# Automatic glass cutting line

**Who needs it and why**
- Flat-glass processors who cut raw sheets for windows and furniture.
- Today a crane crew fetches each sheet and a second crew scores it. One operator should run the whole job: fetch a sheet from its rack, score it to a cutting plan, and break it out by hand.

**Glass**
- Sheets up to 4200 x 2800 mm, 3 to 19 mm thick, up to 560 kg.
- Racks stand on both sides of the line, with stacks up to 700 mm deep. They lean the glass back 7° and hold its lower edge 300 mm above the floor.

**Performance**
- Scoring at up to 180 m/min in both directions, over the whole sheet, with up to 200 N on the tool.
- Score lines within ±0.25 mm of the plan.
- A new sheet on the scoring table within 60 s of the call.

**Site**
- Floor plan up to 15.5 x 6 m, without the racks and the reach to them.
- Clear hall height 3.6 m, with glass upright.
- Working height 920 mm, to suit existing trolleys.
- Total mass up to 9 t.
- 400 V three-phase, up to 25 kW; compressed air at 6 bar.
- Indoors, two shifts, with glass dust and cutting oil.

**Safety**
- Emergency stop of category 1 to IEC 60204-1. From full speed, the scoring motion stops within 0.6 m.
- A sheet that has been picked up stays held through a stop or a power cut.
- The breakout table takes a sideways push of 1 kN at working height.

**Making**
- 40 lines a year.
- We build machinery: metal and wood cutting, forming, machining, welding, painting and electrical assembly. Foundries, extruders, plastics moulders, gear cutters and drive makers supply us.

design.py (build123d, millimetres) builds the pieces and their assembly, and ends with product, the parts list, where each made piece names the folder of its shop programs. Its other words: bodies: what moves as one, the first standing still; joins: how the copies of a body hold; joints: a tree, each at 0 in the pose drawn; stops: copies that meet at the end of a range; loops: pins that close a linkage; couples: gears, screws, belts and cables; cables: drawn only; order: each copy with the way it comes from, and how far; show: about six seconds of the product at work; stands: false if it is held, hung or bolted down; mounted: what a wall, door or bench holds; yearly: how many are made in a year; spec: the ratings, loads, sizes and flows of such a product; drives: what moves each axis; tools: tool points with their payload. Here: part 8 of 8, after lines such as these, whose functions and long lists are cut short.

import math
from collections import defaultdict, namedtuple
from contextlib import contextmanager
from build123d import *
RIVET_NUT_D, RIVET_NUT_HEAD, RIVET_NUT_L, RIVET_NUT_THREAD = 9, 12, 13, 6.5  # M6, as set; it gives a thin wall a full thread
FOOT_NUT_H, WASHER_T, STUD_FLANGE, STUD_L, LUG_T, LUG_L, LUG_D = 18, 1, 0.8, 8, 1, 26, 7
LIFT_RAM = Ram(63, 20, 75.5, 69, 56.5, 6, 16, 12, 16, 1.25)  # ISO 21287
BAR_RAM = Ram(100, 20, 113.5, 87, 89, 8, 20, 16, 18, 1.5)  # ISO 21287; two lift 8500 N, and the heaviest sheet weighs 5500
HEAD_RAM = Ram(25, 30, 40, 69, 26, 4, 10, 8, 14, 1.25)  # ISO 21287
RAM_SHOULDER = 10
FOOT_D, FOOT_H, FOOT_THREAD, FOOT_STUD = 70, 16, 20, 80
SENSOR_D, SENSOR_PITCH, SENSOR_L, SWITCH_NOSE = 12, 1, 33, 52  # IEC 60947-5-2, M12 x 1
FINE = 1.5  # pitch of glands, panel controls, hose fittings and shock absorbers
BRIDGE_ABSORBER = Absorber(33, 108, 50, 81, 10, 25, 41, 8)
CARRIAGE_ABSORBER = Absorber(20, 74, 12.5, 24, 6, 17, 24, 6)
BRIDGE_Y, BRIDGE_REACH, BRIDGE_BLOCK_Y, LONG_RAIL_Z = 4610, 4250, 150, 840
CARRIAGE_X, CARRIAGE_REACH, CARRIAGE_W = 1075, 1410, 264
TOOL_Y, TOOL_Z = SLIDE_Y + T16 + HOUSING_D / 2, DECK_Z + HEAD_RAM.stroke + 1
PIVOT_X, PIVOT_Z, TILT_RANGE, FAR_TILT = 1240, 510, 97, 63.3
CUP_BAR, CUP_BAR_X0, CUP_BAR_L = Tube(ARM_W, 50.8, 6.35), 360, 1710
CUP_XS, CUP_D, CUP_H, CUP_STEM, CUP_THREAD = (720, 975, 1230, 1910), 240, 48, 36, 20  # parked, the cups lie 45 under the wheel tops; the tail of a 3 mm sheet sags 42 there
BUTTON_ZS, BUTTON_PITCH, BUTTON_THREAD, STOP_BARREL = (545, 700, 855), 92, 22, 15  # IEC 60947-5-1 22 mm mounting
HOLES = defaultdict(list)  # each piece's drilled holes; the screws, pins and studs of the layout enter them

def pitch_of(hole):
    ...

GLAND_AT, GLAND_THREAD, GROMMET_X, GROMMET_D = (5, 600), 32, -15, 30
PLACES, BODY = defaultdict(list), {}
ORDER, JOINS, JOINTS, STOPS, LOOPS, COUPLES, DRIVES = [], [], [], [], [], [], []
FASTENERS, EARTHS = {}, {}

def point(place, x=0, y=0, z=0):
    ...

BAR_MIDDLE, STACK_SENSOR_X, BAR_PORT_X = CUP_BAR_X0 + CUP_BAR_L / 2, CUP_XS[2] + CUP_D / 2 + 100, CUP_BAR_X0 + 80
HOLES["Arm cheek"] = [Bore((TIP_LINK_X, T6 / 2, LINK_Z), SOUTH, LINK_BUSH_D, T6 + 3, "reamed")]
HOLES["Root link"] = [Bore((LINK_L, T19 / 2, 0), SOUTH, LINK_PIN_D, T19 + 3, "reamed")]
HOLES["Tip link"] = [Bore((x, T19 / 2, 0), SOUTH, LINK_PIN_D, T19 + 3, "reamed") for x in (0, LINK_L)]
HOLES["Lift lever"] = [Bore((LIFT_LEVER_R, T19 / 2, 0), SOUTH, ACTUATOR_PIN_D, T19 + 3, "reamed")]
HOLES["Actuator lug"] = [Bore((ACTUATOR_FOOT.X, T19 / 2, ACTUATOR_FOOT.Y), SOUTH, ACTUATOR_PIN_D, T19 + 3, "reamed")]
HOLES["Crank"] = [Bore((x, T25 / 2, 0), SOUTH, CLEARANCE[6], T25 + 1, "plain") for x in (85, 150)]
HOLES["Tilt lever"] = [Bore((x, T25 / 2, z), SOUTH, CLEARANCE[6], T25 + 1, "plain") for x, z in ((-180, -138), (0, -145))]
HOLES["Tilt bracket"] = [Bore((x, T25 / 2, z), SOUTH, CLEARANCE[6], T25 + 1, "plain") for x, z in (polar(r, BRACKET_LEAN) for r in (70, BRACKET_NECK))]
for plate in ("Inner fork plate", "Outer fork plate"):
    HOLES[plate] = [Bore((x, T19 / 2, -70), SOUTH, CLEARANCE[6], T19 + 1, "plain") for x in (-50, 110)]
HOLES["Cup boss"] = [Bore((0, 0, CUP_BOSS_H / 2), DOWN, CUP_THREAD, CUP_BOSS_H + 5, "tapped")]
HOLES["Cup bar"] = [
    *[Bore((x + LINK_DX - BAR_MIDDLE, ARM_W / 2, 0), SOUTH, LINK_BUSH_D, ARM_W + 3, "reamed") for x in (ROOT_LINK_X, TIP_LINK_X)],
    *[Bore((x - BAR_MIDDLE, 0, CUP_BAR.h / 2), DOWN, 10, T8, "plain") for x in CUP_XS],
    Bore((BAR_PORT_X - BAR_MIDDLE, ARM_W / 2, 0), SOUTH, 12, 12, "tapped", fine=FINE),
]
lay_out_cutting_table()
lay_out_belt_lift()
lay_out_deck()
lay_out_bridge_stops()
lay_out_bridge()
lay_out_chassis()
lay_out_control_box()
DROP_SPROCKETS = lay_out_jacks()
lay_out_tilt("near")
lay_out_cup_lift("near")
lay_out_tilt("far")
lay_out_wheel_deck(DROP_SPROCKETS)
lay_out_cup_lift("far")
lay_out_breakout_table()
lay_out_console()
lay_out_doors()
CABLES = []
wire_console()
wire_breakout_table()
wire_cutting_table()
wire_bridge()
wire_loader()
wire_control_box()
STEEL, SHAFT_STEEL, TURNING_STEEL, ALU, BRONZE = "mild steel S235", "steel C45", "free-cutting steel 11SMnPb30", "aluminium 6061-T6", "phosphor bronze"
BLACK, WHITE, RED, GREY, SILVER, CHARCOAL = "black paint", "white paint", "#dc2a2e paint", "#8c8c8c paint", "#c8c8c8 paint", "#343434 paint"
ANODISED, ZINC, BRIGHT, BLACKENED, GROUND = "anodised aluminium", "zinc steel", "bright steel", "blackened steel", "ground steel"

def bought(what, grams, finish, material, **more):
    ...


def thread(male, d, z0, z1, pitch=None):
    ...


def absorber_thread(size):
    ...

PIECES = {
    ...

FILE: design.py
    "Swivel belt": bought("timing belt HTD 198-3M-9", 5, "black rubber", "rubber"),
    "Drive pulley": bought("timing pulley T10 with K6 tracking groove, 42 teeth, taper bush 25.4", 1550, "aluminium", "aluminium"),
    "Table belt": bought("self-tracking polyurethane timing belt T10 K6 x 40 with steel cords and fabric-faced teeth, welded endless in place", 1750, "white plastic", "TPU"),
    "Lift cylinder": bought("compact air cylinder 63 x 20, single-acting with spring return, outside thread M12 x 1.25", 760, "aluminium", "aluminium"),
    "Lift piston": bought("compact air cylinder 63 x 20, single-acting with spring return, outside thread M12 x 1.25", 200, GROUND, "steel", threads=[thread(True, LIFT_RAM.stud, RAM_SHOULDER, RAM_SHOULDER + LIFT_RAM.stud_l, LIFT_RAM.pitch)]),
    "Rod coupling": bought("flanged coupling piece for piston rod M12 x 1.25, floats 2 mm each way", 280, ZINC, "steel"),
    "Bar cylinder": bought("compact air cylinder 100 x 20, single-acting with spring return, outside thread M16 x 1.5", 1900, "aluminium", "aluminium"),
    "Bar piston": bought("compact air cylinder 100 x 20, single-acting with spring return, outside thread M16 x 1.5", 600, GROUND, "steel", threads=[thread(True, BAR_RAM.stud, RAM_SHOULDER, RAM_SHOULDER + BAR_RAM.stud_l, BAR_RAM.pitch)]),
    "Scoring cylinder": bought("compact air cylinder 25 x 30, low friction, outside thread M8", 220, "aluminium", "aluminium"),
    "Scoring piston": bought("compact air cylinder 25 x 30, low friction, outside thread M8", 50, GROUND, "steel", threads=[thread(True, HEAD_RAM.stud, RAM_SHOULDER, RAM_SHOULDER + HEAD_RAM.stud_l)]),
    "Spindle bearing": bought("sealed ball bearing 6001-2RS, 12 x 28 x 8", 14, GROUND, "steel"),
    "Spindle bearing ring": bought("sealed ball bearing 6001-2RS, 12 x 28 x 8", 7, GROUND, "steel"),
    "Idler bearing": bought("double row ball bearing 3204-2RS, 20 x 47 x 20.6", 110, GROUND, "steel"),
    "Idler bearing ring": bought("double row ball bearing 3204-2RS, 20 x 47 x 20.6", 50, GROUND, "steel"),
    "Outer axle bearing": bought("sealed ball bearing RLS14-2RS, 44.45 x 95.25 x 20.6", 430, GROUND, "steel"),
    "Outer axle bearing ring": bought("sealed ball bearing RLS14-2RS, 44.45 x 95.25 x 20.6", 210, GROUND, "steel"),
    "Pillow block": bought("pillow block bearing UCP205-16 with concentric locking collar, shaft 25.4", 715, SILVER, "cast iron"),
    "Pillow block ring": bought("pillow block bearing UCP205-16 with concentric locking collar, shaft 25.4", 86, GROUND, "steel"),
    "Crank bearing": bought("pillow block bearing UCP215-48, shaft 76.2", 6200, BLACK, "cast iron"),
    "Crank bearing ring": bought("pillow block bearing UCP215-48, shaft 76.2", 1300, GROUND, "steel"),
    "Axle bearing": bought("flange bearing unit UCF209-28, shaft 44.45", 1900, BLACK, "cast iron"),
    "Axle bearing ring": bought("flange bearing unit UCF209-28, shaft 44.45", 350, GROUND, "steel"),
    "Pivot bearing": bought("maintenance-free spherical plain bearing GE40, PTFE lined, sealed, 40 x 62 x 28", 140, GROUND, "steel"),
    "Pivot bearing ring": bought("maintenance-free spherical plain bearing GE40, PTFE lined, sealed, 40 x 62 x 28", 180, GROUND, "steel"),
    "Lift actuator": bought("ball screw linear actuator 10 kN, 15 kN peak, stroke 100, 31 mm/s, with worm gear, brake motor 0.55 kW 400 V, absolute encoder and maintenance-free eyes", 19000, BLACK, "cast iron"),
    "Lift actuator rod": bought("ball screw linear actuator 10 kN, 15 kN peak, stroke 100, 31 mm/s, with worm gear, brake motor 0.55 kW 400 V, absolute encoder and maintenance-free eyes", 1600, GROUND, "steel"),
    "Lift bearing": bought("maintenance-free spherical plain bearing GEZ44, PTFE lined, 44.45 x 71.44 x 33.3", 280, GROUND, "steel"),
    "Lift bearing ring": bought("maintenance-free spherical plain bearing GEZ44, PTFE lined, 44.45 x 71.44 x 33.3", 360, GROUND, "steel"),
    "Travel gearmotor": bought("worm gearbox with brake motor 0.75 kW 400 V and absolute encoder, 50:1, 180 N m, hollow shaft with shrink disc", 30000, BLACK, "cast iron"),
    "Travel gearmotor hub": bought("worm gearbox with brake motor 0.75 kW 400 V and absolute encoder, 50:1, 180 N m, hollow shaft with shrink disc", 1600, GROUND, "steel"),
    "Feed gearmotor": bought("worm gearbox with inverter motor 1.5 kW 400 V, 15:1, 125 N m, long solid shaft, slotted foot", 23000, BLACK, "cast iron"),
    "Feed gearmotor shaft": bought("worm gearbox with inverter motor 1.5 kW 400 V, 15:1, 125 N m, long solid shaft, slotted foot", 1500, GROUND, "steel"),
    "Belt gearmotor": bought("worm gearbox with inverter motor 1.5 kW 400 V, 15:1, 125 N m, solid shaft in taper roller bearings, slotted foot", 23000, BLACK, "cast iron"),
    "Belt gearmotor shaft": bought("worm gearbox with inverter motor 1.5 kW 400 V, 15:1, 125 N m, solid shaft in taper roller bearings, slotted foot", 1500, GROUND, "steel"),
    "Tilt gearmotor": bought("parallel-shaft helical gearbox with brake motor 3 kW 400 V and absolute encoder, 500:1, 8000 N m, hollow shaft with shrink disc", 240000, BLACK, "cast iron"),
    "Tilt gearmotor hub": bought("parallel-shaft helical gearbox with brake motor 3 kW 400 V and absolute encoder, 500:1, 8000 N m, hollow shaft with shrink disc", 10000, GROUND, "steel"),
    "Sprocket": bought("sprocket 08B-1, 15 teeth, keyless locking bush 25.4", 280, BLACKENED, "steel"),
    "Jack sprocket": bought("idler sprocket for three 08B-1 chains, 15 teeth, with sintered bronze bush, bore 20", 1000, BLACKENED, "steel"),
    "Belt sprocket": bought("triplex sprocket 08B-3, 15 hardened teeth, keyless locking bush 25.4", 650, BLACKENED, "steel"),
    "Belt chain": bought("triplex roller chain 08B-3, 64 links, 44.5 kN", 1650, BLACKENED, "steel"),
    "Drop chain": bought("roller chain 08B-1, 64 links", 563, BLACKENED, "steel"),
    "Short chain": bought("roller chain 08B-1, 60 links", 528, BLACKENED, "steel"),
    "Middle chain": bought("roller chain 08B-1, 134 links", 1179, BLACKENED, "steel"),
    "Long chain": bought("roller chain 08B-1, 180 links", 1584, BLACKENED, "steel"),
    "Chain tensioner": bought("automatic tensioner for 08B-1 with arched polyethylene shoe, 60 N", 110, "black plastic", "PA6"),
    "Conveyor wheel": bought("polyurethane conveyor wheel 140 x 30, bore 25.5, hub tapped M6", 380, "black plastic", "PA6"),
    "Suction cup": bought("vacuum suction plate 240 mm, nitrile lip, with mechanical touch valve and flow check valve, on a sprung stem M20, 2300 N", 2400, "#202020 plastic", "aluminium", threads=[thread(True, CUP_THREAD, 0, -CUP_THREAD)]),
    "Wheel holder": bought("carbide scoring wheel 5.6 x 1.08, 145 degrees, in its holder", 8, GROUND, "steel"),
    "Scoring wheel": bought("carbide scoring wheel 5.6 x 1.08, 145 degrees, in its holder", 0.3, GROUND, "tungsten carbide"),
    "Blower": bought("centrifugal blower 2.2 kW 400 V, 3 kPa, with three-way outlet", 32000, BLACK, "aluminium"),
    "Vacuum pump": bought("rotary vane vacuum pump 0.75 kW 400 V, 25 m3/h, with filter", 26000, BLACK, "cast iron"),
    "Vacuum tank": bought("vacuum tank 6 l with vacuum switch, check valves and two 24 V solenoid valves", 6000, BLACK, "steel"),
    "Servo amplifier": bought("servo amplifier 400 V 1.5 kW, 14 A peak, with braking resistor, brake output, safe stop 1 and safely limited speed", 2100, "dark grey plastic", "steel"),
    "Swivel amplifier": bought("servo amplifier 230 V 100 W, 3 A peak, with line fuse, safe torque off", 800, "dark grey plastic", "steel"),
    "Computer": bought("fanless industrial computer 24 V 60 W with EtherCAT motion controller and I/O", 3500, "aluminium", "steel"),
    "Inverter": bought("frequency inverter 400 V 1.5 kW, safe torque off", 1400, "dark grey plastic", "steel"),
    "Tilt inverter": bought("frequency inverter 400 V 3 kW with encoder input and braking resistor, safe torque off", 2200, "dark grey plastic", "steel"),
    "PLC": bought("compact PLC 24 V with EtherCAT, 16 inputs and 16 outputs", 450, "dark grey plastic", "steel"),
    "Brake relays": bought("relay module, six relays with 24 V coils, contacts 400 V 6 A", 350, "light grey plastic", "steel"),
    "Pump starter": bought("compact motor starter 400 V 0.75 kW with overload trip, 24 V coil", 500, "light grey plastic", "steel"),
    "Terminal block": bought("terminal block 400 V 32 A, 18 ways, with earth terminals", 300, "light grey plastic", "steel"),
    "Buffered supply": bought("enclosed power supply 400 V to 24 V 5 A with buffer capacitors", 800, "aluminium", "steel"),
    "Power supply": bought("enclosed power supply 400 V to 24 V 10 A", 1100, "aluminium", "steel"),
    "Contactor": bought("contactor 400 V with motor breaker, set 4.5 to 18 A, 24 V coil", 900, "light grey plastic", "steel"),
    "Safety relay": bought("two-channel safety relay 24 V with light-barrier input, instant contacts and contacts delayed by 0.5 s", 250, "yellow plastic", "steel"),
    "Main breaker": bought("main breaker 400 V 50 A with 6 A control breaker, 10 A vacuum breaker, terminal block and earth bar", 1500, "light grey plastic", "steel"),
    "Valve island": bought("valve island, four 3/2 solenoid valves 24 V with throttles, and three input sockets", 1400, "aluminium", "steel"),
    "Air service unit": bought("air service unit with lockable shut-off, filter, regulator and pressure switch", 1600, "aluminium", "steel"),
    "Main isolator": bought("enclosed main switch 400 V 63 A, four poles, with padlockable handle", 700, "light grey plastic", "PC"),
    "Filter fan": bought("filter fan 24 V 8 W, 105 m3/h, cut-out 177", 800, "light grey plastic", "ABS"),
    "Outlet filter": bought("outlet filter, cut-out 177", 250, "light grey plastic", "ABS"),
    "Stop station": bought("emergency stop button in its box, 24 V, two normally closed contacts", 250, "yellow plastic", "PC"),
    "Sensor box": bought("sensor distribution box 24 V, four M12 sockets", 150, "yellow plastic", "steel"),
    "Beam manifold": bought("vacuum manifold with three 24 V release valves that hold without power, and three M12 sensor sockets", 600, BLACK, "steel"),
    "Pressure valve": bought("proportional pressure valve 24 V, 0 to 6 bar, with a 5/2 valve that lifts without power", 250, "aluminium", "steel"),
    "Levelling foot": bought("steel levelling foot M20 x 80, base 70 with two anchor holes, 2000 kg", 620, BLACKENED, "steel", threads=[thread(True, FOOT_THREAD, 0, -FOOT_STUD)]),
    "Bridge absorber": bought("hydraulic shock absorber M33 x 1.5, stroke 50, 330 J", 540, BLACKENED, "steel", threads=[absorber_thread(BRIDGE_ABSORBER)]),
    "Bridge absorber nut": bought("steel locknut M33 x 1.5", 40, BLACKENED, "steel", threads=[thread(False, BRIDGE_ABSORBER.thread, 0, -BRIDGE_ABSORBER.nut, FINE)]),
    "Carriage absorber": bought("hydraulic shock absorber M20 x 1.5, stroke 12.5, 41 J", 130, BLACKENED, "steel", threads=[absorber_thread(CARRIAGE_ABSORBER)]),
    "Carriage absorber nut": bought("steel locknut M20 x 1.5", 9, BLACKENED, "steel", threads=[thread(False, CARRIAGE_ABSORBER.thread, 0, -CARRIAGE_ABSORBER.nut, FINE)]),
    "Oil cup": bought("drip oiler 60 ml with 24 V solenoid valve, M8", 120, "yellow plastic", "brass", threads=[thread(True, 8, 0, -8)]),
    "Oil nozzle": bought("brass drip nozzle with bent tube 3, stud M4", 8, "brass", "brass", threads=[thread(True, 4, 0, -4)]),
    "Proximity switch": bought("inductive safety switch M12 x 1, range 4, 24 V, two channels", 40, "nickel", "brass", threads=[thread(True, SENSOR_D, 0, -SWITCH_NOSE, SENSOR_PITCH)]),
    "Carriage switch": bought("optical proximity switch M12 x 1, range set to 150, 24 V PNP", 30, "nickel", "brass", threads=[thread(True, SENSOR_D, 0, -15, SENSOR_PITCH)]),
    "Glass sensor": bought("optical glass sensor M12 x 1, range 200, 24 V PNP", 30, "nickel", "brass", threads=[thread(True, SENSOR_D, 0, -12, SENSOR_PITCH)]),
    "Hose fitting": bought("push-in fitting M12 x 1.5 for hose 10", 20, "nickel", "brass", threads=[thread(True, 12, 0, -7, FINE)]),
    "Grease nipple": bought("grease nipple DIN 71412 A, M6", 3, ZINC, "steel", threads=[thread(True, 6, 0, -5)]),
    "Desk screw": bought("knurled thumb screw DIN 464, M6 x 16", 28, BLACKENED, "steel", threads=[thread(True, 6, 0, -16)]),
    "Desk post": bought("hexagon spacer M6 x 42, male and female", 46, ZINC, "steel", threads=[thread(True, 6, 0, -14)]),
    "Board post": bought("hexagon spacer M3 x 8, male and female", 2, "nickel", "brass", threads=[thread(True, 3, 0, -5)]),
    "Case post": bought("hexagon spacer M6 x 35, male and female", 22, ZINC, "steel", threads=[thread(True, 6, 0, -8)]),
    "Guard post": bought("hexagon spacer M6 x 125, male and female", 84, ZINC, "steel", threads=[thread(True, 6, 0, -8)]),
    "Mains gland": bought("short cable gland M32 x 1.5 for a 21 mm supply cable", 95, "nickel", "brass", threads=[thread(True, GLAND_THREAD, 0, -10, FINE)]),
    "Gland nut": bought("brass locknut M32 x 1.5", 14, "nickel", "brass", threads=[thread(False, GLAND_THREAD, 0, -5, FINE)]),
    "Grommet": bought("rubber grommet for hole 30, panel 6", 6, "black rubber", "rubber"),
    "Console cable entry": bought("split cable entry frame 440 x 56 with strain relief grommets", 330, "black plastic", "PA6"),
    "Trough cable entry": bought("split cable entry frame 165 x 84 with strain relief grommets", 180, "black plastic", "PA6"),
    "Bridge cable entry": bought("split cable entry frame 140 x 50 with strain relief grommets", 90, "black plastic", "PA6"),
    "Loader cable entry": bought("split cable entry frame 520 x 44 with strain relief grommets", 310, "black plastic", "PA6"),
    "Bridge carrier end": bought("cable carrier 150 x 44, radius 135, 2750 long, with end brackets; this is one bracket", 90, "black plastic", "PA6"),
    "Carriage carrier end": bought("cable carrier 78 x 24, radius 63, 1700 long, with end brackets; this is one bracket", 40, "black plastic", "PA6"),
    "Loader carrier end": bought("cable carrier 78 x 24, radius 100, 1500 long, with end brackets; this is one bracket", 40, "black plastic", "PA6"),
    "Earth stud": bought("earthing weld stud M6 x 8, flange 16", 3, "copper", "mild steel", threads=[thread(True, 6, STUD_FLANGE, STUD_FLANGE + STUD_L)]),
    "Earth lug": bought("tubular cable lug M6, 10 mm2", 4, "tin", "copper"),
    "Push button": bought("industrial push button 22 mm, 24 V", 60, "dark grey plastic", "PA6", threads=[thread(True, BUTTON_THREAD, 0, -40, FINE)]),
    "Selector switch": bought("rotary selector switch 22 mm, 24 V, round knob", 90, "black plastic", "PA6", threads=[thread(True, BUTTON_THREAD, 0, -40, FINE)]),
    "Stop button": bought("emergency stop button 22 mm, two normally closed contacts", 80, "dark grey plastic", "PA6", threads=[thread(True, BUTTON_THREAD, 0, -STOP_BARREL, FINE)]),
    "Vacuum alarm": bought("panel buzzer 22 mm, 24 V, 90 dB", 30, "black plastic", "PA6", threads=[thread(True, BUTTON_THREAD, 0, -40, FINE)]),
    "Button nut": bought("ring nut M22 x 1.5 for panel controls", 4, "black plastic", "PA6", threads=[thread(False, BUTTON_THREAD, 0, -7, FINE)]),
    "Pedal": bought("foot switch 24 V with lead", 700, "yellow paint", "aluminium"),
    "Monitor": bought("industrial touch screen monitor 24 inch, 24 V 30 W, VESA 100", 8000, "white plastic", "aluminium"),
    "Screen": bought("industrial touch screen monitor 24 inch, 24 V 30 W, VESA 100", 900, "#4a6cae plastic", "PC"),
    "Door handle": bought("cabinet handle 130 x 26 with key lock, a quarter turn with detents", 160, "black plastic", "zinc"),
    "Lock spindle": bought("cabinet handle 130 x 26 with key lock, a quarter turn with detents", 70, "black plastic", "zinc"),
    "Door pivot": bought("weld-in door pivot pin 6, shank 8, collar 16", 8, BRIGHT, "mild steel"),
    "Door foot pivot": bought("door pivot screw M8 with pin 6", 10, GROUND, "steel", threads=[thread(True, 8, 0, -12)]),
    "Rivet nut": bought("blind rivet nut M6, countersunk head, sheet 2.5-5, steel", 4, ZINC, "steel", threads=[thread(False, 6, RIVET_NUT_THREAD - RIVET_NUT_L, -RIVET_NUT_L)]),
    "Foot nut": {"bought": "ISO4032 M20"},
    "Earth nut": {"bought": "ISO4032 M6"},
    "Cam washer": bought("wide washer DIN 9021 M6", 3, ZINC, "steel"),
    "Washer": {"bought": "ISO7089 M5"},
    "Circlip 12": bought("shaft circlip DIN 471 12 x 1, groove 11.5 x 1.1", 0.5, BLACKENED, "spring steel"),
    "Circlip 16": bought("shaft circlip DIN 471 16 x 1, groove 15.2 x 1.1", 0.7, BLACKENED, "spring steel"),
    "Circlip 20": bought("shaft circlip DIN 471 20 x 1.2, groove 19 x 1.3", 1.3, BLACKENED, "spring steel"),
    "Circlip 35": bought("shaft circlip DIN 471 35 x 1.5, groove 33 x 1.6", 4, BLACKENED, "spring steel"),
    "Crank key": bought("square key ANSI B17.1, 19.05 x 19.05 x 85", 240, BRIGHT, SHAFT_STEEL),
    "Lever key": bought("square key ANSI B17.1, 12.7 x 12.7 x 90", 113, BRIGHT, SHAFT_STEEL),
    "Link key": bought("square key ANSI B17.1, 12.7 x 12.7 x 19", 24, BRIGHT, SHAFT_STEEL),
    **FASTENERS,
}
for piece_name, entry in PIECES.items():  # the tapped holes of bought units
    for bore in HOLES[piece_name]:
        if "bought" in entry and bore.kind == "tapped":
            bottom = [a + bore.depth * b for a, b in zip(bore.at, bore.along)]
            entry.setdefault("threads", []).append({"male": False, "d": bore.d, "pitch": pitch_of(bore), "from": list(bore.at), "to": bottom})

product = {
    "name": "Automatic glass cutting line",
    "yearly": 40,
    "pieces": PIECES,
    "bodies": {body: [copy for copy in BODY if BODY[copy] == body] for body in dict.fromkeys(BODY.values())},
    "joins": JOINS,
    "joints": JOINTS,
    "stops": STOPS,
    "loops": LOOPS,
    "couples": COUPLES,
    "drives": DRIVES,
    "tools": [
        {"on": "Wheel holder-1", "at": [CARRIAGE_X, BRIDGE_Y + TOOL_Y, TOOL_Z], "payload_kg": 0},  # it carries nothing, and presses with up to 200 N
        # A third of the 560 kg sheet on each arm, at the sheet's middle
        *[{"on": f"Cup bar-{i}", "at": point(bar, CUP_XS[2] - BAR_MIDDLE, 0, CUP_BAR.h / 2 + CUP_STEM + CUP_H), "payload_kg": 187} for i, bar in enumerate(PLACES["Cup bar"], 1)],
    ],
    # Supply rails
    #   400 V 3 ph with neutral and earth, 50 A: from the floor through the padlockable main isolator to the main breaker, and on to four contactors, each with its breaker
    #   contactors 1 and 2, 5 A, switched by the computer: the blowers; 3 and 4, 18 A, held in by the safety relay: the table's drives, and the loader's
    #   400 V, 10 A, from the main breaker past the contactors: the loader's vacuum pump, PLC and 24 V supply, so that a stop leaves the cups holding and watched
    #   230 V, 1 A: one phase of contactor 3 and neutral, to the swivel amplifier; power cables are 2.5 mm2, those of carriage and swivel servo 0.75
    #   24 V DC, 10 A, behind the 6 A control breaker: to computer, touch screen, fan, safety relay, servo brakes, valve boards and sensors; the loader box has its own, 5 A
    #   earth: a lead from the earth bar to a stud on console, each door, each table and bridge; the loader's from its box
    #   air, 6 bar: from the floor through the service unit to both valve islands and the head; vacuum, -80 kPa: pump, tank, beam manifolds, cup bars, each cup's touch valve
    # Motors, brakes and encoders
    #   swivel, carriage, near and far bridge servo: an amplifier and one hybrid cable each (power, encoder and, but for the swivel, brake), by the cable carriers
    #   belt gearmotor: inverter, floor cable; blowers: floor cables
    #   travel, feed and 2 tilt gearmotors, 2 lift actuators: the loader box's six inverters and brake relays, one cable each (power and, but for the feed, brake and encoder)
    #   vacuum pump: the loader box's motor breaker
    # Valves and sensors
    #   belt lift and three bar valves: console valve board, a multicore to each island; three pedals: back through that board's terminals to the computer
    #   pressure and lift valve, oil valve and edge sensor: valve board on the carriage, multicore to the computer
    #   four end switches: sensor box on the bridge, one lead to the computer; within their slow zones the amplifiers stop an axis that runs at over 1.8 m/s
    #   six controls, sheet arrival sensor and the network that brings the cutting plans: a lead each to the computer
    #   six stack sensors and six release valves: beam manifolds, a multicore each to the loader box; vacuum switch and valves: multicore to the loader box
    #   the loader's home switch: a lead to the PLC, which sets the travel's zero anew at each pass
    # Emergency stop, category 1 of IEC 60204-1
    #   two buttons on the console, one over the pedals, two on the loader, and the lead of the plant's light barrier: two channels each to the safety relay
    #   the loader's two are in series at its terminal block; a multicore of their own takes them to the relay, and its contacts back to the PLC and the inverters' safe torque off
    #   its instant contacts make all drives brake under power (the bridge from 3 m/s in 0.3 s and 460 mm); 0.5 s later it drops contactors 3 and 4, and the brakes set
    #   if the power fails, the spring brakes alone, once set, stop the bridge in 310 mm and the carriage in 220
    "cables": CABLES,
    "stands": False,
    "mounted": [copy for copy in BODY if copy.startswith(("Rail sole", "Levelling foot"))],  # anchored to the floor; the anchors are the builder's and are left out
    "order": ORDER,
    "show": [
        {"move": {"far tilt": 32, "travel": -500, "belt lift": -LIFT_RAM.stroke}, "seconds": 0.8},
        {"move": {"far tilt": 32, "far lift": 22, "bridge": 3200, "carriage": -2200}, "seconds": 0.7},
        {"move": {"far lift": 0, "stroke": 27, "swivel": 90}, "seconds": 0.4},
        {"move": {"far tilt": -15, "travel": 320, "carriage": 200}, "seconds": 0.9},
        {"move": {"far tilt": -15, "far lift": 22, "swivel": 0}, "seconds": 0.3},
        {"move": {"far tilt": -FAR_TILT, "bridge": 0}, "seconds": 1},
        {"move": {"far tilt": -FAR_TILT, "far lift": 0, "stroke": 0, "belt lift": 0}, "seconds": 0.4},
        {"move": {"feed": 720, "belt motor": 800, "carriage": 0}, "seconds": 0.7},
        {"move": {"belt lift": -LIFT_RAM.stroke, "front bar": 20, "rear bar": 20, "near tilt": 30}, "seconds": 0.5},
        {"move": {"front bar": 0, "rear bar": 0, "long bar": 20, "near tilt": 60, "near lift": 22}, "seconds": 0.6},
    ],
    "spec": {
        "grams": 7000000,
        "volts": 400,
        "watts": 22000,
        # Vacuum, from a cup through its bar to the hose
        "flows": [{"of": "air", "bar": 0.8, "in": point(PLACES["Suction cup"][0], z=CUP_STEM), "out": point(PLACES["Hose fitting"][0], z=12), "bore": 6}],
    },
}
